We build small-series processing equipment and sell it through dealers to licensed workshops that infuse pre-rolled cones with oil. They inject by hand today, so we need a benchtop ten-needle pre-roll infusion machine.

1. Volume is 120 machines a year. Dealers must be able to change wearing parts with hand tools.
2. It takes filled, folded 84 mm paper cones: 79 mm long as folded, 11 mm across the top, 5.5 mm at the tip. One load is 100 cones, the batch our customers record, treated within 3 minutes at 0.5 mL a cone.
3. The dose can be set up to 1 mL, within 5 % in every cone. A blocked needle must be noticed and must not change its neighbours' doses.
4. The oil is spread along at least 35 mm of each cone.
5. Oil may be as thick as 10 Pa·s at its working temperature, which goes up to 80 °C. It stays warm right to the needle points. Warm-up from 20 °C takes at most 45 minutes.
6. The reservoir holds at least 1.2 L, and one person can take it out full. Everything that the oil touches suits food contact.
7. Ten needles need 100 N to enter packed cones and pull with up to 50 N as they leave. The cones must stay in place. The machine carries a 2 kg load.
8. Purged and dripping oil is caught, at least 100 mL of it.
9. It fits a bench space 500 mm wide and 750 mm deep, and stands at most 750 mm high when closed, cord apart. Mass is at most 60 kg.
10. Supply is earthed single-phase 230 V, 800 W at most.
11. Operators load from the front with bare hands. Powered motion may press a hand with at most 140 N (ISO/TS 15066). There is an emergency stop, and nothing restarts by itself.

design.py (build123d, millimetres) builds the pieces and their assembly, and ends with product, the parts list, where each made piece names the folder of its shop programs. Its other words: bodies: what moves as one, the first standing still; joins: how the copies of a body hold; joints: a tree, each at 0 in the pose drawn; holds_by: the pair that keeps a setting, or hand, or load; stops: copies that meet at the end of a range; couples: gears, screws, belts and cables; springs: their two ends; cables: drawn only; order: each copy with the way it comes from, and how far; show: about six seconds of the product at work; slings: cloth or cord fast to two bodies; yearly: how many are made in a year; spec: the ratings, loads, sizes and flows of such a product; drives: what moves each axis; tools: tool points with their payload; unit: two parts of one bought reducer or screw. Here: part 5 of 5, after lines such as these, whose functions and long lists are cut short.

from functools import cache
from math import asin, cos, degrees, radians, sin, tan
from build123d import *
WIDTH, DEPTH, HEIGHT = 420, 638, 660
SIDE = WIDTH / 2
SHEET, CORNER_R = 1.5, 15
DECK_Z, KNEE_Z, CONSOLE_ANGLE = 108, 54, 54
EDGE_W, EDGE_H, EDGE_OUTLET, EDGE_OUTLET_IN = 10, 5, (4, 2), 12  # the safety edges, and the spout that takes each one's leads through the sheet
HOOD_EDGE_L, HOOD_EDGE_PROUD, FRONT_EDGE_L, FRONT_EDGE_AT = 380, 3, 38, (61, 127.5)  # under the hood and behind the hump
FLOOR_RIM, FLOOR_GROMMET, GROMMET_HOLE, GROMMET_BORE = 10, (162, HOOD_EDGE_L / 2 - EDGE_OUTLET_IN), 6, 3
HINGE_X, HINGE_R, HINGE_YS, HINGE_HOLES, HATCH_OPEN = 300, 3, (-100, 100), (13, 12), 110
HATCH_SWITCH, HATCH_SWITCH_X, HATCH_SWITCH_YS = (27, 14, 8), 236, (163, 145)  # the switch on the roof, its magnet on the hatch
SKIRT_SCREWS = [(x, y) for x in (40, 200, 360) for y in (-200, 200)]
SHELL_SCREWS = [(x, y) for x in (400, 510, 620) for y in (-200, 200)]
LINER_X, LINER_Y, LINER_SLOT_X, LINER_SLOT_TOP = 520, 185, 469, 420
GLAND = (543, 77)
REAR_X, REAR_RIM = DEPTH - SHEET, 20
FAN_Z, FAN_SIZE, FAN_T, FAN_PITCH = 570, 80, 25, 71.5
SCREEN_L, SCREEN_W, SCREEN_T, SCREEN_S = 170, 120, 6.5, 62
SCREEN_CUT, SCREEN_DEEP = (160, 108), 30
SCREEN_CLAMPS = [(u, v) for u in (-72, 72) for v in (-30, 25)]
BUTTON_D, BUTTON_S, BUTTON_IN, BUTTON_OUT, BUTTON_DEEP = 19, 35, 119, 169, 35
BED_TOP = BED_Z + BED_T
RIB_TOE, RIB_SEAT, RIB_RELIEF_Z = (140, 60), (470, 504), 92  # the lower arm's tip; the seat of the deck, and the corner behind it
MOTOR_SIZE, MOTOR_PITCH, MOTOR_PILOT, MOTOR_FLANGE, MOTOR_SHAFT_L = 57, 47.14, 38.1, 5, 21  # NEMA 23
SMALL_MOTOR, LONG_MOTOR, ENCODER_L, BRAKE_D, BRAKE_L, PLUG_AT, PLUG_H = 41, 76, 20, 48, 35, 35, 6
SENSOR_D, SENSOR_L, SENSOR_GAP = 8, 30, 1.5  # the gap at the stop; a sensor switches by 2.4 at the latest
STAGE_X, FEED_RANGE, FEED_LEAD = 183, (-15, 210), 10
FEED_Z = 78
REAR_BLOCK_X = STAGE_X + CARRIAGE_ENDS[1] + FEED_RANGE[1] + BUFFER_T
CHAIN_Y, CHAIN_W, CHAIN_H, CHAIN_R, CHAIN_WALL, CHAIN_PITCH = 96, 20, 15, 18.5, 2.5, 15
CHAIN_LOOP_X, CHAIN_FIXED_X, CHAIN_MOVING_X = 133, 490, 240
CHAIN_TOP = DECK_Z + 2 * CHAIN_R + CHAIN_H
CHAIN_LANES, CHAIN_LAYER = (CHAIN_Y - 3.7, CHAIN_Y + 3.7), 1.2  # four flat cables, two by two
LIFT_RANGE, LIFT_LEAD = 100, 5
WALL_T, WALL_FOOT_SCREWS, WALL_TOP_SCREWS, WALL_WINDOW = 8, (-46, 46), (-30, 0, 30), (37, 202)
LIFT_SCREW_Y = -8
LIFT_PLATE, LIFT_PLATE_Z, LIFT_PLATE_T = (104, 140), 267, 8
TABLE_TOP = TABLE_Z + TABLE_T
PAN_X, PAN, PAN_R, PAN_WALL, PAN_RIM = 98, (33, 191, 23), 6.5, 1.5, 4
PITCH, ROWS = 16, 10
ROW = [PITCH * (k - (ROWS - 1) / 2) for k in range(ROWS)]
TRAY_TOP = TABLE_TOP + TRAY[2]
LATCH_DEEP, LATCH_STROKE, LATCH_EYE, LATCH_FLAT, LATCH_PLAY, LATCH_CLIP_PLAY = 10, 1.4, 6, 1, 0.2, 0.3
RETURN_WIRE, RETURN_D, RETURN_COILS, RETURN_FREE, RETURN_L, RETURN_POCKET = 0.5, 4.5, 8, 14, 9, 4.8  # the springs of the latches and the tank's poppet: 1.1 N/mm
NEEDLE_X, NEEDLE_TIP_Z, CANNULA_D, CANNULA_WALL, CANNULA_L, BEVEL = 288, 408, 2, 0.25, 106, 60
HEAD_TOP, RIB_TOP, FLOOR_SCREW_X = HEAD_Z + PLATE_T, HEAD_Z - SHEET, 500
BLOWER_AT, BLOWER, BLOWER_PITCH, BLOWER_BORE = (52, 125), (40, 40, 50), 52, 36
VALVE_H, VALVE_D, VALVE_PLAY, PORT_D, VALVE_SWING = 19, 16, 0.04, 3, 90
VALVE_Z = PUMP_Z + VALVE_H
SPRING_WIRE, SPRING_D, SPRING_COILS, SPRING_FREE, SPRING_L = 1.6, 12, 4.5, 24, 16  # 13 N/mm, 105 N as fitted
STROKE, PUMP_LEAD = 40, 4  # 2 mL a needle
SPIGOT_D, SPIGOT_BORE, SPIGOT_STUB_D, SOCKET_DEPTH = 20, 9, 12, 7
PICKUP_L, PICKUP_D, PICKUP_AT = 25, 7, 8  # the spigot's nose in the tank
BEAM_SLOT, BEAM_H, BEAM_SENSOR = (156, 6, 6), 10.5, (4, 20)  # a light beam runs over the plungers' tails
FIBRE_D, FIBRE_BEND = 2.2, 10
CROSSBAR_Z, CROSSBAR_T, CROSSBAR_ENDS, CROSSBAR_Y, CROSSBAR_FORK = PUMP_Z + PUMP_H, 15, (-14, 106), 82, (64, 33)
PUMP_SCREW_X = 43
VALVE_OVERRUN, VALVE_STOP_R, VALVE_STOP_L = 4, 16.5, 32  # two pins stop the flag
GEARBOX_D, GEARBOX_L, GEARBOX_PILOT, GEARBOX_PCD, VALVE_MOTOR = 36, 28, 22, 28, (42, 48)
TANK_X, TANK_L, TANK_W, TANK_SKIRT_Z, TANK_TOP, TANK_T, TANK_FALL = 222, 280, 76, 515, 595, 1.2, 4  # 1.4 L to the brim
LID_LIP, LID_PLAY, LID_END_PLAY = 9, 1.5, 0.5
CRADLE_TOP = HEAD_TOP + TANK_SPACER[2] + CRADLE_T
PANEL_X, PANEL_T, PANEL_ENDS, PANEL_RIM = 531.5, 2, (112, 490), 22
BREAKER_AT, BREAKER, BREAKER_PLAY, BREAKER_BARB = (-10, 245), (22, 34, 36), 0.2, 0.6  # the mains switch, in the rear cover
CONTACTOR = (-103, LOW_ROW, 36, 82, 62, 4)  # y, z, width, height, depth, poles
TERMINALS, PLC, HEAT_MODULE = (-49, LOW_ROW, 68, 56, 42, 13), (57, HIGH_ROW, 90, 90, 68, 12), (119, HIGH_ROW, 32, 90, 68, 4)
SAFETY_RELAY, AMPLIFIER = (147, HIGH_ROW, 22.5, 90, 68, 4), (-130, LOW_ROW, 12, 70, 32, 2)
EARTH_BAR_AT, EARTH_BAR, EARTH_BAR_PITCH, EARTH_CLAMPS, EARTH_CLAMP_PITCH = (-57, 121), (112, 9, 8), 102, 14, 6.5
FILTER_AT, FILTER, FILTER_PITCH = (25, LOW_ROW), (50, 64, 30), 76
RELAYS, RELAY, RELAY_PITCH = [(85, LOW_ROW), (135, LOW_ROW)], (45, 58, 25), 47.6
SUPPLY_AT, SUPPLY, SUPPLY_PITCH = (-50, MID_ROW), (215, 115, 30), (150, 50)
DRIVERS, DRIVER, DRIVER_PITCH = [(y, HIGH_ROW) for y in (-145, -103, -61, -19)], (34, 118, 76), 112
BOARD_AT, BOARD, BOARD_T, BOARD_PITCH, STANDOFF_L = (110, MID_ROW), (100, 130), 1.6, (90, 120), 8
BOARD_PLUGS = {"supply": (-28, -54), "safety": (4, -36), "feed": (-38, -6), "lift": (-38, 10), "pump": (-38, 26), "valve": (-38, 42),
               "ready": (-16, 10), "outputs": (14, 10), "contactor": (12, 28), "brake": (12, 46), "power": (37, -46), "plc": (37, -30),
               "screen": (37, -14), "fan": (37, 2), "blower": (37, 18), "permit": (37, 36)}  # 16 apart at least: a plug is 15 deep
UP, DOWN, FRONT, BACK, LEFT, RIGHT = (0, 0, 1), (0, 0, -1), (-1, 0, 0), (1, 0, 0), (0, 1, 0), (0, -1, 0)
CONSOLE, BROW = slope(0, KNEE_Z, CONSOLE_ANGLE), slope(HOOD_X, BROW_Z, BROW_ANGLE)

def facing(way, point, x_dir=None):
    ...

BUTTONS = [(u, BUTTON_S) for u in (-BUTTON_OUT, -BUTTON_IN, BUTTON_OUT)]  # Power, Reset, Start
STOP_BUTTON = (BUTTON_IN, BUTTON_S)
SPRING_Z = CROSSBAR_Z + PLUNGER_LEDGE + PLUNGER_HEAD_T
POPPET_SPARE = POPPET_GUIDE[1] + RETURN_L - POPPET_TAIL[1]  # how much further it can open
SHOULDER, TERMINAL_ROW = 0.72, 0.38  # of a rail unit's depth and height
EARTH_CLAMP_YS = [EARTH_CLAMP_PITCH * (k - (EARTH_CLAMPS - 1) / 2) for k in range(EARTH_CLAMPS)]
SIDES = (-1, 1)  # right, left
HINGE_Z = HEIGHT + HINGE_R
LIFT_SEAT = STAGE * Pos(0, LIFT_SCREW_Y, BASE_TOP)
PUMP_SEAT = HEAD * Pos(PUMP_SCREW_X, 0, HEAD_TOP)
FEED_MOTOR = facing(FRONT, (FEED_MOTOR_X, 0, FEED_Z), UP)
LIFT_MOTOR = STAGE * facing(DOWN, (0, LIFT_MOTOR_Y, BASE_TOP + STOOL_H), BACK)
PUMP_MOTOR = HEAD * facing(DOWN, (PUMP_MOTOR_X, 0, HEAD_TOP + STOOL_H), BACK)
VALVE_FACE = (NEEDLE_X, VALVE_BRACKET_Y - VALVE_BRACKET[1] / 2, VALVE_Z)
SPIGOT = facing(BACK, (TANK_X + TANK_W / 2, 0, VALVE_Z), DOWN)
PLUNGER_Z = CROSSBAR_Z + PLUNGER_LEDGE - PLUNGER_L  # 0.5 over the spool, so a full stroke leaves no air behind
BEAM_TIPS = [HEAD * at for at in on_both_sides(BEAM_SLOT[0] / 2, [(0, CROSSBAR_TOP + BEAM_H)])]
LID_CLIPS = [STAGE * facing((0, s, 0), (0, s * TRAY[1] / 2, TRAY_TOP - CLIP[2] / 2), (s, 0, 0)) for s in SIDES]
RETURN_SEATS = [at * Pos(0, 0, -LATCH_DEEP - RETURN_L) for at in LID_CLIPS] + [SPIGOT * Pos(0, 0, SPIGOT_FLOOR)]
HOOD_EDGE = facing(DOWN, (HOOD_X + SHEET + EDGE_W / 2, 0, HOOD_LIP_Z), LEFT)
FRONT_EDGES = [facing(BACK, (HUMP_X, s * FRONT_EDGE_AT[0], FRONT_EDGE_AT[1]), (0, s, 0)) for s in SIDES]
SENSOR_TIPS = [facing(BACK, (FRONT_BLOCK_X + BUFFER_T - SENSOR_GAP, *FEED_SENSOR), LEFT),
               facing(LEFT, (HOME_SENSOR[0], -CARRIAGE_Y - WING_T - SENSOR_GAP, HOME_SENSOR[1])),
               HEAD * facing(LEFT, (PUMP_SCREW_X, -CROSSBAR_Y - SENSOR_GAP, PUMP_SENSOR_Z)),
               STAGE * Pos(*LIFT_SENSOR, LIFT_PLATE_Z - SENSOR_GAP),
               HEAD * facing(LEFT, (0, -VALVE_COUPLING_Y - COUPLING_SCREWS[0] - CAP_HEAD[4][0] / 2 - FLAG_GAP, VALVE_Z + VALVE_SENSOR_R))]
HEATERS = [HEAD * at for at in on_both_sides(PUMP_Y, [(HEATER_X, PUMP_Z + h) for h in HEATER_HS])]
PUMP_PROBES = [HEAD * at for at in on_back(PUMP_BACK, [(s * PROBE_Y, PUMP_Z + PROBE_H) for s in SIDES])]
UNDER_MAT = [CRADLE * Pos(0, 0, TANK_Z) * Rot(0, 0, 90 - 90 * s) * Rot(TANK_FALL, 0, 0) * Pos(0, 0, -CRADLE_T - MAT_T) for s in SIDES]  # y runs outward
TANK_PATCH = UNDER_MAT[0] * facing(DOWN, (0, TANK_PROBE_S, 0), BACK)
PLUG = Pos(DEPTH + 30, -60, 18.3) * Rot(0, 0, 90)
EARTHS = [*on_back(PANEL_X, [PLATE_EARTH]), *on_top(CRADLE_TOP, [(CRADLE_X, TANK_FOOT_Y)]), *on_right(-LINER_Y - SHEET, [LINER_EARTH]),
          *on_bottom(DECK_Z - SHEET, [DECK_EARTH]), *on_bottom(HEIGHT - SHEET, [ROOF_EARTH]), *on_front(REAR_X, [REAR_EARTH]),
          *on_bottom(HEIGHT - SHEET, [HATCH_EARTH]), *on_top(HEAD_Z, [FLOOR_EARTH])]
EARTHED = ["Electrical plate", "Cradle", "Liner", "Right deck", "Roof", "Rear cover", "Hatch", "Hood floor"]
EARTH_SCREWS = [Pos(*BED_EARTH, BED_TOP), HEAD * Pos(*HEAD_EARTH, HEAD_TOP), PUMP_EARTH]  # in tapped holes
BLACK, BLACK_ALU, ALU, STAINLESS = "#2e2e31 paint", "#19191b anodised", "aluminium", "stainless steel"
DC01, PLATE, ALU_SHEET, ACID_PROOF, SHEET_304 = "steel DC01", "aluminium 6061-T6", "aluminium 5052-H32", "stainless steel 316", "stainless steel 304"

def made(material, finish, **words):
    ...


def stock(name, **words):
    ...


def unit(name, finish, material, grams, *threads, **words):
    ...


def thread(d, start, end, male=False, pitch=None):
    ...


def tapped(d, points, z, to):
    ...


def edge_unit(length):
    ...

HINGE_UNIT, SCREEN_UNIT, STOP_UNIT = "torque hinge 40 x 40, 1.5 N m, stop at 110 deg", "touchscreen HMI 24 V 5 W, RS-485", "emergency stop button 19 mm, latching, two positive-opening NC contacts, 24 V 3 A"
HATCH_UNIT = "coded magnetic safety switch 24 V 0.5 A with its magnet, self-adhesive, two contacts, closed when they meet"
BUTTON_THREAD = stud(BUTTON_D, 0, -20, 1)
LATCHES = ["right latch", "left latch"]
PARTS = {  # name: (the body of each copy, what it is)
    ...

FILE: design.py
    "Shell": ("frame", 1, made(DC01, BLACK)),
    "Roof": ("frame", 1, made(DC01, BLACK)),
    "Hood lip": ("frame", 1, made(DC01, BLACK)),
    "Hood safety edge": ("frame", 1, edge_unit(HOOD_EDGE_L)),
    "Port plug": ("frame", 1, unit("blanking grommet for a 32 mm hole", "black rubber", "rubber", 3)),
    "Throat strip": ("frame", 2, made(DC01, BLACK)),
    "Hatch ledge": ("frame", 2, made(DC01, BLACK)),
    "Throat screw": ("frame", 2, stock("ISO7380 M4x6", finish=STAINLESS)),
    "Shell screw": ("frame", len(SHELL_SCREWS), stock("ISO7380 M4x8")),
    "Cable gland": ("frame", 1, stock("GLAND M16", finish="black plastic")),
    "Gland nut": ("frame", 1, unit("gland lock nut M16 x 1.5", "black plastic", "PA6", 1, thread(16, (0, 0, 0), (0, 0, 5), pitch=1.5))),
    "Mains plug": ("frame", 1, unit("earthed mains plug CEE 7/7, 250 V 16 A, moulded on its cord", "black plastic", "PVC", 45)),
    "Hatch": ("hatch", 1, made(DC01, BLACK)),
    "Window": ("hatch", 1, made("acrylic", "clear")),
    "Hinge base": ("frame", 2, unit(HINGE_UNIT, "black paint", "zinc", 14)),
    "Hinge flap": ("hatch", 2, unit(HINGE_UNIT, "black paint", "zinc", 12)),
    "Hinge nut": (["frame", "hatch"], 4, stock("CLINCH M3")),
    "Hinge screw": (["frame", "hatch"], 4, stock("ISO7380 M3x6")),
    "Hatch switch": ("frame", 1, unit(HATCH_UNIT, "white plastic", "ABS", 5)),
    "Hatch magnet": ("hatch", 1, unit(HATCH_UNIT, "white plastic", "ABS", 5)),
    "Service cover": ("frame", 1, made(ALU_SHEET, BLACK)),
    "Service nut": ("frame", 4, stock("CLINCH M4")),
    "Service screw": ("frame", 4, stock("ISO7380 M4x6")),
    "Rear cover": ("frame", 1, made(ALU_SHEET, BLACK)),
    "Rear cover screw": ("frame", 6, stock("ISO7380 M4x8")),
    "Roof nut": ("frame", 2, stock("CLINCH M4")),
    "Roof screw": ("frame", 2, stock("ISO7380 M4x6")),
    "Fan": ("frame", 1, unit("fan 80 x 80 x 25, 24 V 2 W", "black plastic", "PBT", 75)),
    "Fan screw": ("frame", 4, stock("ISO7380 M4x35")),
    "Fan nut": ("frame", 4, stock("ISO4032 M4")),
    "Skirt": ("frame", 1, made(DC01, BLACK)),
    "Console": ("frame", 1, made(DC01, BLACK)),
    "Cheek": ("frame", 2, made(DC01, BLACK)),
    "Front safety edge": ("frame", 2, edge_unit(FRONT_EDGE_L)),
    "Right deck": ("frame", 1, made(DC01, BLACK)),
    "Left deck": ("frame", 1, made(DC01, BLACK)),
    "Deck nut": ("frame", 2, stock("CLINCH M3")),
    "Deck screw": ("frame", 2, stock("ISO7380 M4x8")),
    "Edge strip": ("frame", 1, unit("self-adhesive edge strip (grommet) for 1.5 mm sheet", "black rubber", "rubber", 1)),
    "Skirt screw": ("frame", len(SKIRT_SCREWS), stock("ISO7380 M4x8")),
    "Touchscreen": ("frame", 1, unit(SCREEN_UNIT, "#3a3d42 plastic", "ABS", 400, *tapped(3, SCREEN_CLAMPS, -SCREEN_DEEP, 8 - SCREEN_DEEP))),
    "Screen glass": ("frame", 1, unit(SCREEN_UNIT, "#666b72 plastic", "glass", 40)),
    "Screen clamp": ("frame", 4, unit("panel clamp for the touchscreen", "zinc steel", "steel", 8)),
    "Screen clamp screw": ("frame", 4, stock("ISO4762 M3x8")),
    "Power switch": ("frame", 1, unit("metal push button switch 19 mm, latching, 24 V 3 A", STAINLESS, "stainless steel", 22, BUTTON_THREAD)),
    "Push button": ("frame", 2, unit("metal push button switch 19 mm, 24 V 3 A", STAINLESS, "stainless steel", 22, BUTTON_THREAD)),
    "Stop switch": ("frame", 1, unit(STOP_UNIT, STAINLESS, "stainless steel", 25, BUTTON_THREAD)),
    "Stop cap": ("frame", 1, unit(STOP_UNIT, "#b3202c paint", "aluminium", 8)),
    "Button nut": ("frame", 4, unit("panel nut M19 x 1", "chrome", "brass", 3, thread(BUTTON_D, (0, 0, 0), (0, 0, 3), pitch=1))),
}
BODY_OF = {name: [b for b in ([body] if isinstance(body, str) else body) for _ in range(count)] for name, (body, count, _) in PARTS.items()}


def each(name, *numbers):
    return [f"{name}-{k}" for k in numbers or range(1, len(BODY_OF[name]) + 1)]


def joined(name, others, how, *numbers):
    """Joins the copies to the others, which share them out evenly and in order."""
    copies, others = each(name, *numbers), each(others) if others in PARTS else [others]
    return [[copy, others[k * len(others) // len(copies)], how] for k, copy in enumerate(copies)]


def put(name, way=None, travel=60, *numbers, **words):
    names = [name] if isinstance(name, str) else name
    return {"put": [c for n in names for c in each(n, *numbers)], **({"from": list(way), "travel": travel} if way else {}), **words}


def first(name, *numbers):
    return put(name, None, 0, *numbers)


def from_both_sides(name, travel=60):
    half = len(BODY_OF[name]) // 2
    return [put(name, way, travel, *range(1 + k * half, 1 + (k + 1) * half)) for k, way in enumerate((RIGHT, LEFT))]


def aside(group, steps, way=None, travel=0):
    return [{"group": group, "steps": steps}, {"put": ["@" + group], **({"from": list(way), "travel": travel} if way else {})}]


def fixed_bearing(k, way):
    return [put(["Fixed inner ring", "Fixed outer ring"], way, 30, k), put("Bearing cap", way, 30, k), put("Cap screw", way, 30, *range(4 * k - 3, 4 * k + 1))]


def with_pulley(k):
    return [put("Pulley", DOWN, 40, k), put("Pulley screw", BACK, 20, k)]


def earth_point(name):
    k = EARTHED.index(name)
    way = EARTHS[k].z_axis.direction
    return [put("Earth stud", [round(-v) for v in way], 15, k + 1), *[put(part, [round(v) for v in way], 15, k + 1) for part in ("Earth washer", "Earth nut")]]


def earth_screw(k, way):
    return [put("Earth washer", way, 30, len(EARTHS) + k), put("Earth screw", way, 30, k)]


def belt_on(k):
    return put("Belt", None, 0, k, in_place="wound")  # endless: hung round the screw before that goes into its bearing, and slipped over the motor's pulley here


OUT_OF_CONSOLE, INTO_CONSOLE = tuple(CONSOLE.z_dir), tuple(-CONSOLE.z_dir)
OUT_OF_BROW, INTO_BROW = tuple(BROW.z_dir), tuple(-BROW.z_dir)

FEED_STEPS = [
    put("Rail", UP), put("Rail screw", UP), put("Rail block", FRONT, 180, 3, 4), put("Rail block", FRONT, 90, 1, 2), put("Bed dowel", UP),
    put("Carriage", UP), put("Carriage screw", UP),
    *aside("feed drive", [
        first(["Feed screw", "Feed nut"]), put("Nut block", FRONT, 110), put("Feed nut screw", BACK, 30),
        *aside("fixed end", [first("End block", 2), *fixed_bearing(1, FRONT), put("Feed buffer", FRONT, 20, 2)], BACK, 60),
        put("Lock nut", BACK, 40, 1), put(["Floating inner ring", "Floating outer ring"], FRONT, 20),
        *aside("floating end", [first("End block", 1), put("Feed buffer", BACK, 20, 1), put("Home sensor", FRONT, 40, 1), put("Sensor nut", BACK, 20, 1)], FRONT, 40),
        put("Coupling", BACK, 30, 1), put("Motor lantern", BACK), put(["Feed motor", "Feed rotor"], BACK, 40), put("Feed motor screw", BACK, 110), put("Coupling screw", UP, 40, 1, 2)], UP, 120),
    put("End block screw", DOWN), *from_both_sides("Wing"), *from_both_sides("Wing screw"), put("Wing dowel", UP), put("Feed cover", UP), put("Feed cover screw", UP),
    put("Home bracket", UP), put("Home bracket screw", UP), put("Sensor nut", UP, 70, 2), put("Home sensor", RIGHT, 40, 2), put("Sensor nut", RIGHT, 40, 7),
    put("Deck post", UP, 120), put("Post screw", DOWN)]

LIFT_STEPS = [
    *aside("pedestal", [
        first("Pedestal base"), *fixed_bearing(3, UP),
        *aside("lift spindle", [first(["Lift screw", "Lift nut"]), put("Push tube", UP, 120), put("Lift nut screw", DOWN), *with_pulley(1)], UP, 40),
        put("Lock nut", DOWN, 20, 3), put("Pedestal wall", UP, 160), put("Wall foot screw", DOWN)], UP, 40),
    put("Pedestal screw", UP, 170), put("Motor stool", UP, 170, 2), *aside("lift motor", [first(["Lift motor", "Lift rotor"]), *with_pulley(2)], UP, 170),
    belt_on(2), put("Stool screw", UP, 170, 5, 6, 7, 8),
    *aside("pedestal top", [first("Pedestal top"), put("Lift bush", UP), put("Lift bush screw", UP), put("Lift buffer", UP), put("Home sensor", DOWN, 40, 4), put("Sensor nut", UP, 20, 5)], UP, 90),
    put("Wall top screw", UP), put("Lift rod", UP, 200), put("Lift rod clip", RIGHT, 30, 1, 3), put("Lift rod clip", LEFT, 30, 2, 4),
    put("Lift plate", UP), put("Lift rod screw", UP), put("Push tube screw", UP), put("Pedestal cover", FRONT, 150), put("Pan holder", BACK), *from_both_sides("Holder screw"), *from_both_sides("Long holder screw"),
    put("Chain bracket", LEFT), put("Chain bracket screw", LEFT), put("Riser", UP), put("Table", UP), put("Table screw", UP), put("Tray pin", UP),
    put("Tray bracket", UP), put("Bridge clamp", UP), put("Bridge screw", UP)]

COLUMN_STEPS = aside("column", [
    first("Electrical plate"), put("Plate nut", FRONT, 10), put("Plate rim nut", LEFT, 10, 1, 2), put("Plate rim nut", RIGHT, 10, 3, 4), put("Standoff", FRONT, 20),
    *earth_point("Electrical plate"), put("DIN rail", BACK), put("DIN rail screw", BACK),
    put(["Contactor", "Terminal block", "PLC", "Temperature module", "Safety relay", "Fibre amplifier"], BACK, 90),
    put(["Mains filter", "Heater relay", "Stepper driver", "Feed driver", "Lift driver", "Earth bar"], BACK, 90), put(["Unit screw", "Earth bar screw"], BACK, 90),
    *aside("supply", [first("Power supply"), put("Supply strap", FRONT), put("Supply screw", FRONT)], BACK, 90), put("Strap screw", BACK, 90),
    put("Interface board", BACK, 90), put("Board screw", BACK, 90), *from_both_sides("Rib"), *from_both_sides("Plate washer"), *from_both_sides("Plate screw"),
    *aside("liner", [first("Liner"), put("Liner nut", BACK, 10), *earth_point("Liner")], FRONT, 340), put("Liner screw", FRONT), put("Head dowel", UP),
    *aside("hood floor", [first("Hood floor"), *earth_point("Hood floor"), put("Floor grommet", UP, 20)], UP, 60), put("Hood floor screw", UP)], UP, 400) + [put("Rib screw", DOWN), *earth_screw(1, UP)]

HEAD_STEPS = aside("head", [
    first("Head plate"), put("Pump dowel", UP), put("Pump insulator", UP), *fixed_bearing(2, UP), *earth_screw(2, UP),
    *aside("pump", [
        first("Pump block"), put("Opener pin", FRONT, 20), *aside("spool", [first("Valve spool"), put("Spool seal", in_place="opened")], LEFT, 210),
        put("Block seal", RIGHT, 30), put("Spool washer", RIGHT, 30), put("Spool clip", UP, 30),
        *from_both_sides("Cartridge heater", 70), put("Heater screw", BACK), put(["Pump probe", "Pump cut-out"], BACK), *earth_screw(3, BACK),
        *aside("manifold", [first("Manifold"), put("Gasket", BACK)], FRONT, 60), put("Manifold screw", FRONT), put("Coupling", RIGHT, 30, 2)], UP, 40),
    put("Pump block screw", DOWN),
    *aside("valve drive", [first("Valve bracket"), put("Valve stop", LEFT, 20), put(["Valve motor", "Valve motor shaft"], RIGHT), put("Valve motor screw", LEFT)], RIGHT, 80),
    put("Valve bracket screw", DOWN), put("Coupling screw", UP, 40, 3), put("Sensor nut", UP, 30, 6), put("Home sensor", RIGHT, 40, 5), put("Valve flag", UP, 40),
    put("Needle warmer", UP), put("Needle warmer screw", UP), put("Pump rod", UP), put("Pump rod screw", DOWN),
    *aside("crossbar", [
        first("Crossbar"), put("Pump bush", UP, 80), put("Pump bush screw", UP),
        put(["Pump screw", "Pump nut"], DOWN, 130), put("Pump nut screw", DOWN), *with_pulley(3)], UP, 170),
    put("Lock nut", DOWN, 20, 2), put("Pump rod clip", FRONT, 30, 1, 2), put("Pump rod clip", BACK, 30, 3, 4),
    *[{"put": each("Belt guard", k), "path": [[0, 8 * s, 0], [70, 0, 0]]} for k, s in enumerate(SIDES, 1)], put("Guard screw", UP, 60), put("Motor stool", UP, 170, 1),
    *aside("pump motor", [first(["Pump motor", "Pump rotor"]), *with_pulley(4)], UP, 170), belt_on(1), put("Stool screw", UP, 130, 1, 2, 3, 4),
    put("Sensor bracket", UP, 160), put("Sensor bracket screw", UP, 160), put("Sensor nut", UP, 70, 3), put("Home sensor", RIGHT, 40, 3), put("Sensor nut", RIGHT, 40, 4),
    *[step for k in range(1, ROWS + 1) for step in aside(f"plunger {k}", [first("Plunger", k), put("Plunger seal", None, 0, k, in_place="opened")], UP, 70)],
    put("Plunger spring", UP, 30), put("Retainer", UP, 30), put("Retainer screw", UP, 30), put("Beam emitter", RIGHT, 20), put("Beam receiver", LEFT, 20),
    put("Tank spacer", UP),
    *aside("cradle", [first("Cradle"), *earth_point("Cradle"), put("Heating mat", DOWN), put("Tank pad", DOWN), put("Tank probe", DOWN)], UP, 100), put("Cradle screw", UP),
    *[step for k in range(1, ROWS + 1) for step in aside(f"needle {k}", [first("Needle hub", k), put("Cannula", DOWN, 20, k), put("Hub seal", UP, 20, k)], DOWN, 40)]],
    UP, 120) + [put("Head screw", UP, 160)]

TANK_STEPS = [  # through the hatch's opening
    {"group": "tank", "steps": [
        first("Tank body"), put("Tank front", FRONT), put("Tank back", BACK), put("Tank spigot", BACK), put("Return spring", BACK, 40, 3),
        *aside("poppet", [first("Poppet"), put("Poppet washer", in_place="opened")], BACK, 40), put("Tank seat", BACK, 20), put("Spigot seal", in_place="opened"),
        put("Tank knob", UP, 30), *from_both_sides("Tank knob screw", 20)]},
    {"put": ["@tank"], "path": [[-8, 0, 0], [0, 0, 160]]}, put("Tank stop screw", UP, 20),
    {"group": "tank lid", "steps": [first("Tank lid"), put("Lid knob", UP, 30), put("Knob screw", DOWN, 30, 1)]},
    {"put": ["@tank lid"], "path": [[0, 0, LID_LIP + 1], [-130, 0, 0]]}]

CABINET_STEPS = [
    *aside("hood", [first("Shell"), put("Roof", UP), put("Hood lip", DOWN, 20), put("Hood safety edge", DOWN, 20), put("Throat strip", FRONT, 20), put("Hatch ledge", INTO_BROW, 20), put("Hinge nut", DOWN, 10, 1, 2, 3, 4),
                    put("Service nut", DOWN, 10), *earth_point("Roof"), put("Hatch switch", DOWN, 20), put("Cable gland", RIGHT), put("Gland nut", LEFT)], FRONT, 680),
    put("Shell screw", DOWN), put("Throat screw", FRONT), put("Port plug", LEFT, 20), *TANK_STEPS,
    *aside("base", [first("Skirt"), put("Console", OUT_OF_CONSOLE), put("Cheek", DOWN, 50), put(["Right deck", "Left deck"], BACK, 400), put("Deck nut", DOWN, 10),
                    *earth_point("Right deck"), put("Edge strip", BACK, 40), put("Front safety edge", BACK, 20),
                    put(["Touchscreen", "Screen glass"], OUT_OF_CONSOLE), put("Screen clamp", INTO_CONSOLE, 10), put("Screen clamp screw", INTO_CONSOLE, 10),
                    put(["Power switch", "Push button", "Stop switch", "Stop cap"], OUT_OF_CONSOLE), put("Button nut", INTO_CONSOLE, 36)], FRONT, 540),
    put("Skirt screw", DOWN), put("Deck screw", UP), put("Drag chain", in_place="threaded"),  # laid in link by link
    put("Chain deck screw", UP), put("Chain end nut", BACK, 30, 2), put("Chain end nut", BACK, 20, 1), put("Chain end screw", UP, 30),
    *aside("hatch", [first("Hatch"), put("Hinge nut", DOWN, 10, 5, 6, 7, 8), *earth_point("Hatch"), put("Hatch magnet", DOWN, 20),
                     put("Window", INTO_BROW, 20), put("Knob", OUT_OF_BROW, 30), put("Knob screw", INTO_BROW, 30, 2)], OUT_OF_BROW, 60),
    put(["Hinge base", "Hinge flap"], UP), put("Hinge screw", UP), put("Service cover", UP), put("Service screw", UP),
    *aside("rear cover", [first("Rear cover"), put("Roof nut", DOWN, 10), *earth_point("Rear cover"), put("Fan", FRONT), put("Fan screw", BACK), put("Fan nut", FRONT, 20),
                          put("Breaker", BACK)], BACK, 60),
    put("Rear cover screw", BACK), put("Roof screw", UP), put("Foot", DOWN), put("Mains plug", UP)]

LOADING_STEPS = [
    {"put": each("Purge pan"), "path": [[0, 0, 25], [0, -320, 0]]},
    {"group": "tray", "steps": [
        first("Tray"), put("Return spring", RIGHT, 30, 1), put("Return spring", LEFT, 30, 2), *from_both_sides("Latch bolt"), *from_both_sides("Lid clip"), *from_both_sides("Lid clip screw"),
        put("Cone", UP, 90), {"group": "guide plate", "steps": [first("Guide plate"), put("Lid pin", DOWN)]},
        {"put": ["@guide plate"], "from": list(UP), "travel": 30, "aside": {copy: [0, -s * LATCH_STROKE, 0] for copy, s in zip(each("Latch bolt"), SIDES)}}]},
    {"put": ["@tray"], "from": list(FRONT), "travel": 280}, put("Seat detent", DOWN, 20)]  # screwed in until the balls lie in the tray's dimples


# ================================================================ Wiring
# A sheathed cable is drawn to the first of the terminals that its cores go to; lugs, plugs and ties are left out

BEND, FLOOR_RUN = 3.3, BED_TOP + 5  # a bend's radius in diameters; the height of the runs under the deck
BLACK_LEAD, GREY_LEAD, RED_LEAD, HOT_LEAD, EARTH_LEAD, HOT_EARTH_LEAD = "black rubber", "grey plastic", "red plastic", "white silicone", "green plastic", "green silicone"
CORD_WAYS, LIVE_WAYS, PUMP_RELAY_WAY, CARTRIDGE_WAYS, NEUTRAL_WAYS, TANK_RELAY_WAY = (0, 1), (2, 3), 4, (5, 6, 7), (8, 9, 10, 11), 12  # bridged in these groups; a wire a clamp
HEAD_RUN = HEAD_TOP + 4  # the height of the leads that pass under the tank's back and the valve's coupling


def lead(d, finish, *corners, riding=0, on="slide", radius=None):
    """A cable through rounded corners; the last riding of them move with that body."""
    p = [Vector(c) for c in corners]
    ways = [(b - a).normalized() for a, b in zip(p, p[1:])]
    marks = [(0, p[0], ways[0])]
    for k, (before, after) in enumerate(zip(ways, ways[1:]), 1):
        reach = (radius or BEND * d) * tan(radians(before.get_angle(after) / 2))
        marks += [(k, p[k] - before * reach, before), (k, p[k] + after * reach, after)]
    marks.append((len(p) - 1, p[-1], ways[-1]))
    return {"d": d, "finish": finish, "through": [[on if k >= len(p) - riding else "frame", [round(v, 2) for v in at], [round(v, 3) for v in way]] for k, at, way in marks]}


def twin(cable, apart):
    """Two single leads, side by side."""
    return [{**cable, "through": [[body, [round(v + s * step / 2, 2) for v, step in zip(at, apart)], way] for body, at, way in cable["through"]]} for s in SIDES]


def terminal(rail_unit_at, pole, row):
    y, z, width, height, depth, poles = rail_unit_at
    return PANEL_X + round(SHOULDER * depth) - 1, y + width * ((pole + 0.5) / poles - 0.5), z + row * TERMINAL_ROW * height


def on_unit(at, size, u, v):
    return PANEL_X + size[2], at[0] + u, at[1] + v


def on_board(plug):
    return PANEL_X - PANEL_T + STANDOFF_L + BOARD_T, BOARD_AT[0] + BOARD_PLUGS[plug][0], BOARD_AT[1] + BOARD_PLUGS[plug][1]


def on_breaker(side):
    return REAR_X + SHEET - BREAKER[2], BREAKER_AT[0] + 5 * side, BREAKER_AT[1]


def on_earth_bar(clamp):
    return PANEL_X + EARTH_BAR[2] - 1, EARTH_BAR_AT[0] + EARTH_CLAMP_YS[clamp], EARTH_BAR_AT[1]


def on_blower(u, height):
    return NEEDLE_X + BLOWER_AT[0] + BLOWER[0] / 2, BLOWER_AT[1] + u, HEAD_TOP + height


def on_supply(v):
    return PANEL_X + SHEET + 18, SUPPLY_AT[0] - SUPPLY[0] / 2 + 9, SUPPLY_AT[1] + v


def run(start, x, y, z, d):
    """Out of a terminal to the harness plane at x, across to y, and along to z."""
    square = min(abs(y - start[1]), abs(z - start[2])) > 2.1 * BEND * d
    return [start, (x, *start[1:]), *[(x, y, start[2])] * square, (x, y, z)]


def link(d, finish, start, end, x):
    return lead(d, finish, *run(start, x, *end[1:], d), end)


def over_plate(d, start, x, end):
    return lead(d, HOT_LEAD, start, (x, *start[1:]), (x, start[1], end[2]), (x, *end[1:]), end)


def onto(d, finish, start, x, z, end):
    """Forward at that height, and up or down on to its end."""
    return lead(d, finish, *run(start, x, end[1], z, d), (*end[:2], z), end)


def to_console(d, start, x, y, u, s, depth):
    end = CONSOLE.from_local_coords((u, s, -depth))
    knee = end - CONSOLE.z_dir * ((end.Z - FLOOR_RUN) / CONSOLE.z_dir.Z)
    shift = [(RIB_TOE[0] - 5, y, FLOOR_RUN), (RIB_TOE[0] - 40, end.Y, FLOOR_RUN)] if abs(y - end.Y) > 1 else []
    return lead(d, GREY_LEAD, *run(start, x, y, FLOOR_RUN, d), *shift, knee, end)


def through_chain(d, finish, start, x, y, lift, *onward):
    """A flat high-flex cable, d thick: up through the deck, round the drag chain at ten thicknesses or more, and in at the pedestal's rear window."""
    low, high, reach = DECK_Z + CHAIN_H / 2 - lift, CHAIN_TOP - CHAIN_H / 2 + lift, CHAIN_R + lift
    cable = lead(d, finish, *run(start, x, y, DECK_Z - 12, d), (LINER_X + 10, y, DECK_Z - 12), (CHAIN_FIXED_X + 8, y, low), (CHAIN_LOOP_X, y, low))
    rest = lead(d, finish, (CHAIN_LOOP_X, y, high), (CHAIN_MOVING_X + 32, y, high), (CHAIN_MOVING_X + 32, *onward[0][1:]), *onward, riding=99)
    cable["through"] += [["frame", [CHAIN_LOOP_X - reach, y, (low + high) / 2], list(UP)], *rest["through"]]
    return cable


def socket(motor, size=MOTOR_SIZE - 0.6, behind=0):
    return tuple((motor * Pos(size / 2 + PLUG_H, 0, -behind - PLUG_AT)).position)


def tail(place, length):
    return tuple((place * Pos(0, 0, length)).position)


def heater_lead(clamp, x, place, side):
    """One of a cartridge's two leads, from its clamp on the terminal block. It turns to the rear short of the flag's plane, 4.7 from the spool's clip."""
    end, bend = ((px - 1.2 * side, py, pz + 1.2 * side) for px, py, pz in (tail(place, 0), tail(place, 6.5)))
    return lead(1.8, HOT_LEAD, *run(terminal(TERMINALS, *clamp), x, *bend[1:], 1.8), bend, end)


def fibre(pole, x, place):
    """From the amplifier to a head of the light beam: tied up level with the middle of the stroke, it hangs in a loop from there."""
    end, bend = tail(place, BEAM_SENSOR[1]), tail(place, BEAM_SENSOR[1] + 12)
    y, z, start = bend[1], bend[2] + STROKE / 2, terminal(AMPLIFIER, pole, 1)
    return lead(FIBRE_D, HOT_LEAD, start, (x, *start[1:]), (x, start[1], z), (x, y, z), (NEEDLE_X + 150, y, z), (NEEDLE_X + 80, y, z - STROKE),
                (NEEDLE_X + 30, *bend[1:]), bend, end, riding=3, on="crossbar", radius=FIBRE_BEND)


def outlet(edge, length, beyond=0):
    return tuple((edge * Pos(length / 2 - EDGE_OUTLET_IN, 0, -EDGE_OUTLET[1] - beyond)).position)


def edge_leads():
    """Two leads from each safety edge to a limit input of its axis' driver."""
    d, turn, over_head = 1.2, 5, HEAD_TOP + 8
    hood = [outlet(HOOD_EDGE, HOOD_EDGE_L, beyond) for beyond in (turn, 0)]
    fronts = [[outlet(at, FRONT_EDGE_L, beyond) for beyond in (turn, 0)] for at in FRONT_EDGES]
    lift_limit = on_unit(DRIVERS[1], DRIVER, 3.5, 29)
    ways = [
        lead(d, GREY_LEAD, *run(lift_limit, 613, lift_limit[1], over_head, d), (613, FLOOR_GROMMET[1], over_head), (*FLOOR_GROMMET, over_head), (*FLOOR_GROMMET, RIB_TOP - 8), *hood),
        *[lead(d, GREY_LEAD, *run(on_unit(DRIVERS[0], DRIVER, 3.5 * s, 15), 615, 106 * s, FLOOR_RUN, d), (RIB_TOE[0] - 20, 106 * s, FLOOR_RUN), (*ends[0][:2], FLOOR_RUN + 30), *ends)
          for s, ends in zip(SIDES, fronts)]]
    return [single for way in ways for single in twin(way, (0.9, 0.9, 0.9))]


def earth_leads():
    """Clamp 0 of the bar takes the cord's earth core; 12 and 13 those of the filter and the supply."""
    plate, cradle, liner, deck, roof, rear, hatch, floor = (tail(at, 5) for at in EARTHS)
    bed, head, pump = (tail(at, 3) for at in EARTH_SCREWS)
    low = EARTH_BAR_AT[1]
    across_hinge = lead(3, EARTH_LEAD, roof, (roof[0] - 12, roof[1], HEIGHT - 55), (hatch[0] + 12, hatch[1], HEIGHT - 55), hatch, riding=1, on="hatch")
    return [
        lead(3, EARTH_LEAD, *run(on_earth_bar(1), 604, deck[1], low, 3), (575, deck[1], low), (535, *deck[1:]), deck),
        lead(3, EARTH_LEAD, *run(on_earth_bar(2), 599, liner[1], low, 3), (560, liner[1], low), (530, *liner[1:]), liner),
        lead(3, EARTH_LEAD, *run(on_earth_bar(3), *bed, 3)),
        link(3, EARTH_LEAD, on_earth_bar(4), roof, 624), across_hinge,
        link(3, HOT_EARTH_LEAD, on_earth_bar(5), pump, 627),
        onto(3, EARTH_LEAD, on_earth_bar(6), 615, HEAD_TOP + 10, floor),
        onto(3, HOT_EARTH_LEAD, on_earth_bar(7), 620, HEAD_TOP + 18, head),
        link(3, EARTH_LEAD, on_earth_bar(8), rear, 615),
        onto(3, HOT_EARTH_LEAD, on_earth_bar(9), 621, CRADLE_TOP + 35, cradle),
        link(3, HOT_EARTH_LEAD, on_earth_bar(10), on_blower(0, 12), 633),
        link(3, EARTH_LEAD, on_earth_bar(11), plate, 580)]

def wiring():
    feed, lift, pump, valve = ([on_unit(at, DRIVER, 0, v) for v in (-32, -13, 22)] for at in DRIVERS)  # power, motor, step and direction
    feed_socket, valve_socket = socket(FEED_MOTOR * Rot(0, 0, 90)), socket(facing(LEFT, VALVE_FACE, BACK), VALVE_MOTOR[0], GEARBOX_L)
    feed_encoder, lift_encoder = (tuple((motor * Pos(MOTOR_SIZE / 2 - 0.3, 0, -SMALL_MOTOR - ENCODER_L / 2)).position) for motor in (FEED_MOTOR * Rot(0, 0, 90), LIFT_MOTOR))
    front_tail, rear_tail, pump_tail, lift_tail, valve_tail = (tail(at, -SENSOR_L) for at in SENSOR_TIPS)
    inlet, gland_x, gland_z, window_z = terminal(TERMINALS, CORD_WAYS[1], -1), *GLAND, WALL_WINDOW[1]
    cut_out, mat_tails = tail(PUMP_PROBES[1], 8), [tuple((UNDER_MAT[0] * Pos(0, s)).position) for s in (112, 115)]
    cartridge_clamps = [[(way, row) for way in ways[1:3] for row in (-1, 1)] for ways in (CARTRIDGE_WAYS, NEUTRAL_WAYS)]
    hatch_switch = (HATCH_SWITCH_X + HATCH_SWITCH[0] / 2, HATCH_SWITCH_YS[0], HEIGHT - SHEET - HATCH_SWITCH[2] / 2)
    plug = tuple(PLUG.position)
    return [
        # 230 V
        lead(7, BLACK_LEAD, inlet, (590, *inlet[1:]), (590, inlet[1], gland_z + 28), (562, -110, gland_z), (gland_x, -140, gland_z), (gland_x, -SIDE - 110, gland_z),
             (gland_x + 60, -SIDE - 85, 12), (plug[0], plug[1] - 110, 3.5), (plug[0], plug[1] - 30, plug[2]), plug),
        link(5, BLACK_LEAD, terminal(TERMINALS, CORD_WAYS[0], 1), on_breaker(-1), 581),
        link(5, BLACK_LEAD, on_breaker(1), on_unit(FILTER_AT, FILTER, -14, -24), 581),
        link(5, BLACK_LEAD, on_unit(FILTER_AT, FILTER, -14, 24), on_supply(-32), 605),
        link(5, BLACK_LEAD, on_unit(FILTER_AT, FILTER, 14, 24), terminal(CONTACTOR, 0, 1), 612),
        link(3, BLACK_LEAD, terminal(CONTACTOR, 1, -1), terminal(TERMINALS, NEUTRAL_WAYS[0], -1), 594),
        link(3, BLACK_LEAD, terminal(CONTACTOR, 0, -1), terminal(TERMINALS, LIVE_WAYS[0], -1), 600),
        *[link(3, BLACK_LEAD, terminal(TERMINALS, LIVE_WAYS[1], row), on_unit(at, RELAY, -14, -22), 606 + 3 * row) for row, at in zip((-1, 1), RELAYS)],
        *[link(3, BLACK_LEAD, on_unit(at, RELAY, 14, -22), terminal(TERMINALS, way, -1), 586 + 4 * k) for k, (at, way) in enumerate(zip(RELAYS, (PUMP_RELAY_WAY, TANK_RELAY_WAY)))],
        *[link(2, HOT_LEAD, terminal(TERMINALS, way, 1), (cut_out[0], cut_out[1] + 3.5 * s, cut_out[2]), 604 + 1.5 * s) for way, s in zip((PUMP_RELAY_WAY, CARTRIDGE_WAYS[0]), SIDES)],
        *[heater_lead(clamps[k], 615 + 4 * k + s, at, s) for k, at in enumerate(HEATERS) for clamps, s in zip(cartridge_clamps, SIDES)],
        *[onto(2, HOT_LEAD, terminal(TERMINALS, way, 1), 631 + s, HEAD_RUN, end) for way, s, end in zip((NEUTRAL_WAYS[3], TANK_RELAY_WAY), SIDES, mat_tails)],
        *[link(2, HOT_LEAD, terminal(TERMINALS, way, 1), on_blower(8 * s, 20), 612 + 1.5 * s) for way, s in zip((LIVE_WAYS[0], NEUTRAL_WAYS[0]), SIDES)],
        *earth_leads(),
        # 24 V
        link(6, RED_LEAD, on_supply(20), on_board("supply"), 590),
        *[link(4, RED_LEAD, on_board(name), plugs[0], 622) for name, plugs in zip(("feed", "lift", "pump", "valve"), (feed, lift, pump, valve))],
        link(3, RED_LEAD, on_board("contactor"), terminal(CONTACTOR, 2, 1), 598),
        link(4, RED_LEAD, on_board("plc"), terminal(PLC, 11, -1), 600),
        link(3, GREY_LEAD, on_board("ready"), terminal(PLC, 10, -1), 595),
        link(3, GREY_LEAD, on_board("outputs"), terminal(PLC, 7, -1), 590),
        link(5, RED_LEAD, on_board("safety"), terminal(SAFETY_RELAY, 0, -1), 604),
        link(4, RED_LEAD, on_board("permit"), terminal(SAFETY_RELAY, 1, -1), 597),
        *twin(link(1.5, HOT_LEAD, on_board("blower"), on_blower(-10, 45), 603), (1.5, 1.5, 1.5)),
        *twin(lead(1.5, RED_LEAD, *run(on_board("fan"), REAR_X - FAN_T / 2, 30, FAN_Z - FAN_SIZE / 2, 1.5)), (1.5, 0, 1.5)),
        to_console(4, on_board("screen"), 606, 64, -64, SCREEN_S - 7, SCREEN_DEEP + PLUG_H),
        to_console(4, terminal(SAFETY_RELAY, 2, -1), 618, -BUTTON_IN, *STOP_BUTTON, BUTTON_DEEP),
        link(2, GREY_LEAD, terminal(CONTACTOR, 3, 1), terminal(SAFETY_RELAY, 2, 1), 609),  # the reset loop: safety relay > mirror contact > Reset > safety relay
        to_console(2, terminal(CONTACTOR, 3, -1), 609, BUTTON_IN - 3, 3 - BUTTON_IN, BUTTON_S, BUTTON_DEEP),
        to_console(2, terminal(SAFETY_RELAY, 3, -1), 610, BUTTON_IN + 3, -3 - BUTTON_IN, BUTTON_S, BUTTON_DEEP),
        to_console(3, on_board("power"), 614, 150, *BUTTONS[0], BUTTON_DEEP),
        link(4, GREY_LEAD, terminal(SAFETY_RELAY, 3, 1), hatch_switch, 608),
        through_chain(1.5, RED_LEAD, on_board("brake"), 592, CHAIN_LANES[1], -CHAIN_LAYER, (STAGE_X + 40, 33, window_z), (STAGE_X + 36, 33, window_z + 30), (STAGE_X + 20, 33, window_z + 30)),
        # motors
        lead(5, BLACK_LEAD, *run(feed[1], 625, 75, feed_socket[2], 5), (feed_socket[0], 75, feed_socket[2]), feed_socket),
        through_chain(1.9, BLACK_LEAD, lift[1], 630, CHAIN_LANES[0], CHAIN_LAYER, socket(LIFT_MOTOR)),
        lead(5, BLACK_LEAD, *run(pump[1], 625, 0, 510, 5), (500, 0, 510), (460, 0, socket(PUMP_MOTOR)[2]), socket(PUMP_MOTOR)),
        lead(5, BLACK_LEAD, *run(valve[1], 630, -150, VALVE_Z, 5), (500, -150, VALVE_Z), (440, valve_socket[1], VALVE_Z), valve_socket),
        # signals
        *[link(3, GREY_LEAD, terminal(PLC, k, 1), plugs[2], 618) for k, plugs in enumerate((valve, pump, lift, feed))],
        lead(3, GREY_LEAD, *run(terminal(PLC, 5, 1), 616, valve_tail[1] - 12, valve_tail[2], 3), (valve_tail[0], valve_tail[1] - 12, valve_tail[2]), valve_tail),
        *[fibre(pole, 611, at) for pole, at in enumerate(BEAM_TIPS)],
        link(3, GREY_LEAD, terminal(AMPLIFIER, 1, -1), terminal(PLC, 2, -1), 602),
        *[link(3, GREY_LEAD, terminal(PLC, 7 - k, 1), on_unit(at, DRIVER, 0, 35), 621) for k, at in enumerate(DRIVERS[:2])],  # alarms, and the lift's encoder
        *edge_leads(),
        lead(3, GREY_LEAD, *run(on_unit(DRIVERS[0], DRIVER, 0, 8), 622, 50, FEED_Z, 3), (feed_encoder[0], 50, FEED_Z), feed_encoder),
        through_chain(1.5, GREY_LEAD, on_unit(DRIVERS[1], DRIVER, 0, 8), 626, CHAIN_LANES[0], -CHAIN_LAYER, (STAGE_X + 40, 40, window_z), (STAGE_X + 38, 40, lift_encoder[2]), (lift_encoder[0], 40, lift_encoder[2])),
        to_console(4, terminal(PLC, 4, -1), 600, 58, -58, SCREEN_S - 7, SCREEN_DEEP + PLUG_H),
        to_console(3, terminal(PLC, 0, -1), 614, -150, *BUTTONS[2], BUTTON_DEEP),
        lead(3, GREY_LEAD, *run(terminal(PLC, 5, -1), 596, 84, FLOOR_RUN, 3), (130, 84, FLOOR_RUN), (100, 70, front_tail[2] - 6), (72, 70, front_tail[2] - 6), (72, *front_tail[1:]), front_tail),
        lead(3, GREY_LEAD, *run(terminal(PLC, 1, -1), 610, -60, rear_tail[2], 3), (520, -60, rear_tail[2]), (480, -97, rear_tail[2]), (rear_tail[0], -97, rear_tail[2]), rear_tail),
        through_chain(1.5, GREY_LEAD, terminal(PLC, 9, -1), 603, CHAIN_LANES[1], CHAIN_LAYER, (lift_tail[0] + 6, 25, window_z), (*lift_tail[:2], window_z), lift_tail),
        lead(3, GREY_LEAD, *run(terminal(PLC, 4, 1), 612, -130, pump_tail[2], 3), (pump_tail[0], -130, pump_tail[2]), pump_tail),
        link(3, GREY_LEAD, terminal(PLC, 9, 1), terminal(HEAT_MODULE, 0, 1), 595),
        link(3, GREY_LEAD, terminal(PLC, 11, 1), terminal(SAFETY_RELAY, 0, 1), 604),
        over_plate(2.5, terminal(HEAT_MODULE, 2, 1), 592, tail(PUMP_PROBES[0], 8)),
        onto(2, HOT_LEAD, terminal(HEAT_MODULE, 3, 1), 613, HEAD_RUN, tail(TANK_PATCH, 4)),
        *[link(3, GREY_LEAD, terminal(HEAT_MODULE, 1 + 2 * k, -1), on_unit(at, RELAY, 14, 22), 596 + 4 * k) for k, at in enumerate(RELAYS)],
    ]


# ================================================================ Product

FIRST_ROW = NEEDLE_X - STAGE_X - ROW[-1]  # the feed that brings the rear row of cones under the needles
BORE_FLOOR = [NEEDLE_X, ROW[0], PLUNGER_Z - 0.3]
LOADING = NEEDLE_X - STAGE_X - PAN_X  # the feed at which it parks: the purge pan under the needles, the pedestal 26 from the screen's hump
DOSE, DIP = 10, 65  # 0.5 mL a cone, laid from 65 mm of lift downward
# At the loading place and for the two rear rows the hood's safety edge is 68 over the guide plate. There the PLC holds the lift to 65 by its encoder,
# and the edge, pressed by a finger or by the plate, stops the driver itself, 3 short of the hood's metal.
# Cones of 98 and 109 mm take shorter needles and a taller tray of eight rows, whose plate passes behind the hood's front wall.

product = {
    "name": "Benchtop ten-needle pre-roll infusion machine",
    "yearly": 120,
    "pieces": {name: {**({} if "bought" in what else {"folder": name.lower().replace(" ", "_")}), **what} for name, (_, _, what) in PARTS.items()},
    "bodies": {body: [copy for name in PARTS for copy, b in zip(each(name), BODY_OF[name]) if b == body]
               for body in ("frame", "slide", "feed screw", "table", "lift screw", "lift rotor", "crossbar", "pump screw", "pump rotor", "spool", "hatch", *LATCHES, "poppet")},
    "joins": [
        *joined("Bed dowel", "Bed", "press"), *joined("Wing dowel", "Wing", "press"), *joined("Head dowel", "Rib", "press"), *joined("Pump dowel", "Head plate", "press"),
        *joined("Tray pin", "Table", "press"), *joined("Lid pin", "Guide plate", "press"),
        *joined("Valve stop", "Valve bracket", "press"), *joined("Opener pin", "Pump block", "press"), *joined("Tank seat", "Tank spigot", "press"),
        *joined("Hood safety edge", "Hood lip", "glue"), *joined("Front safety edge", "Console", "glue"), *joined("Floor grommet", "Hood floor", "snap"),
        *joined("Floating inner ring", "Feed screw", "press"), *joined("Feed buffer", "End block", "glue"), *joined("Lift buffer", "Pedestal top", "glue"),
        *joined("Plate nut", "Electrical plate", "press"), *joined("Plate rim nut", "Electrical plate", "press"), *joined("Standoff", "Electrical plate", "press"),
        *[[stud_, f"{name}-1", "press"] for stud_, name in zip(each("Earth stud"), EARTHED)], *joined("Service nut", "Roof", "press"),
        *joined("Liner nut", "Liner", "press"), *joined("Roof nut", "Rear cover", "press"), *joined("Deck nut", "Left deck", "press"),
        *joined("Hinge nut", "Roof", "press", 1, 2, 3, 4), *joined("Hinge nut", "Hatch", "press", 5, 6, 7, 8),
        *[[f"{name}-1", "DIN rail-1", "snap"] for name in ("Contactor", "Terminal block", "Fibre amplifier")], *[[f"{name}-1", "DIN rail-2", "snap"] for name in ("PLC", "Temperature module", "Safety relay")],
        *joined("Tray bracket", "Bridge clamp", "clamp"), *joined("Edge strip", "Left deck", "glue"), *joined("Hatch switch", "Roof", "glue"), *joined("Hatch magnet", "Hatch", "glue"),
        *joined("Breaker", "Rear cover", "snap"), *joined("Port plug", "Shell", "snap"), *joined("Roof", "Shell", "weld"), *joined("Hood lip", "Shell", "weld"), *joined("Throat strip", "Shell", "weld"), *joined("Hatch ledge", "Roof", "weld"),
        *joined("Console", "Skirt", "weld"), *joined("Cheek", "Console", "weld"), *joined("Right deck", "Skirt", "weld"), *joined("Left deck", "Skirt", "weld"),
        *joined("Tank front", "Tank body", "weld"), *joined("Tank back", "Tank body", "weld"), *joined("Tank spigot", "Tank back", "weld"), *joined("Cannula", "Needle hub", "weld"),
        *joined("Heating mat", "Cradle", "glue"), *joined("Tank pad", "Heating mat", "glue"), *joined("Tank probe", "Heating mat", "glue"), *joined("Window", "Hatch", "glue"),
        *joined("Tank body", "Cradle", "rests"), *joined("Tank lid", "Tank front", "rests"), *joined("Tank lid", "Tank back", "rests"), *joined("Purge pan", "Pan holder", "rests"),
        *joined("Tray", "Table", "rests"),  # under the brackets' lips, between the pins and the seat detents
        *joined("Guide plate", "Tray", "rests"),  # and is locked down by the two latch bolts, until both are pressed
    ],
    "joints": [
        {"name": "tray feed", "type": "slide", "on": "frame", "moves": "slide", "at": [STAGE_X, 0, FEED_Z], "axis": list(BACK), "range": list(FEED_RANGE)},
        {"name": "feed screw", "type": "hinge", "on": "frame", "moves": "feed screw", "at": [REAR_BLOCK_X, 0, FEED_Z], "axis": list(BACK)},
        {"name": "table lift", "type": "slide", "on": "slide", "moves": "table", "at": [STAGE_X, LIFT_SCREW_Y, LIFT_PLATE_Z], "axis": list(UP), "range": [0, LIFT_RANGE]},
        {"name": "lift screw", "type": "hinge", "on": "slide", "moves": "lift screw", "at": list(LIFT_SEAT.position), "axis": list(UP)},
        {"name": "lift rotor", "type": "hinge", "on": "slide", "moves": "lift rotor", "at": list(LIFT_MOTOR.position), "axis": list(UP)},
        {"name": "plungers", "type": "slide", "on": "frame", "moves": "crossbar", "at": [NEEDLE_X + PUMP_SCREW_X, 0, CROSSBAR_Z], "axis": list(UP), "range": [0, STROKE]},
        {"name": "pump screw", "type": "hinge", "on": "frame", "moves": "pump screw", "at": list(PUMP_SEAT.position), "axis": list(UP)},
        {"name": "pump rotor", "type": "hinge", "on": "frame", "moves": "pump rotor", "at": list(PUMP_MOTOR.position), "axis": list(UP)},
        {"name": "valve", "type": "hinge", "on": "frame", "moves": "spool", "at": [NEEDLE_X, 0, VALVE_Z], "axis": list(RIGHT), "range": [-VALVE_OVERRUN, VALVE_SWING + VALVE_OVERRUN]},
        {"name": "hatch", "type": "hinge", "on": "frame", "moves": "hatch", "at": [HINGE_X, 0, HINGE_Z], "axis": list(LEFT), "range": [0, HATCH_OPEN], "holds_by": ["Hinge base-1", "Hinge flap-1"]},
        *[{"name": name, "type": "slide", "on": "table", "moves": name, "at": list(at.position), "axis": [0, -s, 0], "range": [0, LATCH_STROKE]} for name, at, s in zip(LATCHES, LID_CLIPS, SIDES)],
        {"name": "poppet", "type": "slide", "on": "frame", "moves": "poppet", "at": list(SPIGOT.position), "axis": list(FRONT), "range": [0, POPPET_SPARE]},  # with the tank in place
    ],
    "stops": [
        {"joint": "tray feed", "at": FEED_RANGE[0], "between": ["Carriage-1", "Feed buffer-1"]},
        {"joint": "tray feed", "at": FEED_RANGE[1], "between": ["Carriage-1", "Feed buffer-2"]},
        {"joint": "table lift", "at": 0, "between": ["Lift plate-1", "Lift buffer-1"]},
        {"joint": "table lift", "at": LIFT_RANGE, "between": ["Lift rod clip-1", "Lift bush-1"]},
        {"joint": "plungers", "at": 0, "between": ["Crossbar-1", "Pump block-1"]},
        {"joint": "plungers", "at": STROKE, "between": ["Pump bush-1", "Pump rod clip-1"]},
        {"joint": "valve", "at": -VALVE_OVERRUN, "between": ["Valve flag-1", "Valve stop-1"]},
        {"joint": "valve", "at": VALVE_SWING + VALVE_OVERRUN, "between": ["Valve flag-1", "Valve stop-2"]},
        *[{"joint": name, "at": at, "between": [f"Latch bolt-{k}", other]} for k, name in enumerate(LATCHES, 1) for at, other in ((0, f"Lid clip-{k}"), (LATCH_STROKE, "Tray-1"))],
        {"joint": "poppet", "at": 0, "between": ["Poppet-1", "Opener pin-1"]},
        {"joint": "poppet", "at": POPPET_SPARE, "between": ["Poppet-1", "Tank spigot-1"]},
        {"joint": "hatch", "at": 0, "between": ["Hatch-1", "Hatch ledge-1"]},
        {"joint": "hatch", "at": HATCH_OPEN, "between": ["Hinge flap-1", "Hinge base-1"]},
    ],
    "couples": [
        {"follows": "feed screw", "drive": "tray feed", "ratio": -360 / FEED_LEAD, "between": ["Feed screw-1", "Feed nut-1"], "unit": True},
        {"follows": "lift screw", "drive": "table lift", "ratio": -360 / LIFT_LEAD, "between": ["Lift screw-1", "Lift nut-1"], "unit": True},
        {"follows": "pump screw", "drive": "plungers", "ratio": -360 / PUMP_LEAD, "between": ["Pump screw-1", "Pump nut-1"], "unit": True},
        {"follows": "lift rotor", "drive": "lift screw", "between": ["Pulley-2", "Pulley-1"], "belt": "Belt-2"},
        {"follows": "pump rotor", "drive": "pump screw", "between": ["Pulley-4", "Pulley-3"], "belt": "Belt-1"},
    ],
    "springs": [
        *[{"copy": copy, "from": ["crossbar", [NEEDLE_X, y, SPRING_Z]], "to": ["crossbar", [NEEDLE_X, y, SPRING_Z + SPRING_L]]} for copy, y in zip(each("Plunger spring"), ROW)],
        *[{"copy": copy, "from": [seat, list(tail(at, 0))], "to": [body, list(tail(at, RETURN_L))]}
          for copy, at, seat, body in zip(each("Return spring"), RETURN_SEATS, BODY_OF["Return spring"], [*LATCHES, "poppet"])],
    ],
    "slings": [["Drag chain-1", "frame", "slide"]],  # it rolls along the deck and never goes taut
    # 230 V, 800 W: cord > terminals > mains switch with its breaker > filter > supply, and > contactor > terminals > two solid-state relays and the 100 W needle warmer.
    #   Relay 1 > cut-out > four 60 W cartridges in the pump block > neutral; relay 2 > 200 W mat with its thermal fuse > neutral.
    #   Earth: from the bar, a clamp each, to electrical plate (and by toothed washers the ribs), bed, base, liner, roof (and on to the hatch), rear cover,
    #   hood floor, head plate, pump block, cradle and needle warmer; the last four leads are silicone.
    # 24 V, 14.6 A from the supply to the interface board. A 2 A fuse > Power switch > PLC with temperature module, touchscreen, both fans, safety relay, fibre amplifier.
    #   Stop button and hatch switch lie in both channels of the safety relay. Only Reset closes it again, and only if the contactor has dropped:
    #   three single leads run from the relay to the contactor's mirror contact (pole 4), on to Reset, and back.
    #   A 7.5 A fuse > its contacts 1 and 2 in series > 4.7 ohm > four drivers; half a second later the PLC bridges the resistor with the board's relay.
    #   Its contact 3 feeds that relay's coil, the lift's brake and the contactor's coil, each of which a PLC output switches to ground.
    # Drivers 1 to 4 (step and direction from the PLC's pulse outputs): feed 0.7 A and lift 2.8 A, each with its motor's encoder; plungers 2 A, valve 1.7 A.
    #   The feed's driver is limited to 75 N either way. The two safety edges behind the hump lie in its front limit input.
    #   The lift's is limited to 160 N going up, under 140 on a hand, and to half of that going down. The PLC's twelfth output lifts that limit only on the way up
    #   from 20 mm, where the needles are through the guide plate. The hood's safety edge lies in its upper limit input.
    #   A stall or a pressed edge stops the driver and raises its alarm, and the PLC backs that axis off.
    # PLC inputs, 13 of 16: Start, safety relay open, drivers ready, two feed sensors, lift, pump and valve sensors, the alarms of feed and lift, the lift's encoder (two),
    #   and the light beam's amplifier, which stops the dose when a needle is blocked; only its two glass fibres go to the warm retainer. Touchscreen: RS-485.
    #   The feed homes at its rear sensor, which is also its limit there; the front one is only a limit.
    #   The valve homes from fill toward dose, where its flag stands before the sensor, 4 deg short of its stop.
    # Temperature module: a Pt100 each on pump block and mat (held under 100 C), an output to each solid-state relay.
    #   The PLC keeps the mat off while an axis moves, to stay under 800 W.
    #   Valve and plungers wait until the block is warm and the needle warmer has run for three minutes, also after a refill.
    # Console and feed cables run under the deck, the lift's four through the drag chain, the head's over the electrical plate.
    "cables": wiring(),
    "drives": [  # motor torque x 2 pi x 0.9 / lead; a stepper runs at about 0.6 of its holding torque
        {"joint": "tray feed", "by": ["Feed motor-1", "Feed rotor-1"], "rated": 45, "peak": 75, "speed": 100},  # limited to 0.13 N m; drag, chain and 0.5 m/s2 take 36 N
        {"joint": "table lift", "by": ["Lift motor-1", "Lift rotor-1"], "rated": 370, "peak": 620, "speed": 50, "brake": True},  # table 48 N, drag 45, ten needles 100
        {"joint": "plungers", "by": ["Pump motor-1", "Pump rotor-1"], "rated": 1100, "peak": 1800, "speed": 3},  # 16 bar and the seals take 975 N; the beam trips by 1200
        {"joint": "valve", "by": ["Valve motor-1", "Valve motor shaft-1"], "rated": 1.3, "peak": 2, "speed": 180},
    ],
    "tools": [{"on": "Table-1", "at": [STAGE_X, 0, TABLE_TOP], "payload_kg": 2}],
    "order": [first("Bed"), *FEED_STEPS, *LIFT_STEPS, *COLUMN_STEPS, *HEAD_STEPS, *CABINET_STEPS, *LOADING_STEPS],
    "show": [
        {"move": {"tray feed": FIRST_ROW, "valve": VALVE_SWING}, "seconds": 0.6}, {"move": {"plungers": 2 * DOSE}, "seconds": 0.7},
        {"move": {"table lift": DIP, "valve": 0}, "seconds": 0.9}, {"move": {"table lift": 25, "plungers": DOSE}, "seconds": 0.8}, {"move": {"table lift": 0}, "seconds": 0.3},
        {"move": {"tray feed": FIRST_ROW + 9 * PITCH}, "seconds": 0.9},
        {"move": {"table lift": DIP}, "seconds": 0.7}, {"move": {"table lift": 25, "plungers": 0}, "seconds": 0.8}, {"move": {"table lift": 0}, "seconds": 0.3},
        {"move": {"tray feed": LOADING}, "seconds": 1},
    ],
    "spec": {
        "grams": 45000,
        "volts": 230, "watts": 800, "hot": {**{heater: 120 for heater in each("Cartridge heater")}, "Heating mat-1": 120, "Needle warmer-1": 90},
        "loads": [{"on": "Tray-1", "newtons": 100, "way": list(DOWN), "at": [STAGE_X + ROW[0], 0, TRAY_TOP]},  # ten needles going in
                  {"on": "Guide plate-1", "newtons": 50, "way": list(UP), "at": [STAGE_X + ROW[0], 0, TRAY_TOP]}],  # and coming out
        "flows": [{"of": "oil", "bar": 0, "in": [TANK_X + TANK_W / 2 - PICKUP_AT, 0, VALVE_Z - SPIGOT_BORE / 2], "out": BORE_FLOOR, "open": {"valve": VALVE_SWING}, "shut": {"valve": 0}, "bore": 2},
                  {"of": "oil", "bar": 16, "in": BORE_FLOOR, "out": [NEEDLE_X, ROW[0], NEEDLE_TIP_Z + 5], "open": {"valve": 0}, "shut": {"valve": VALVE_SWING}, "bore": 1.2}],
    },
}
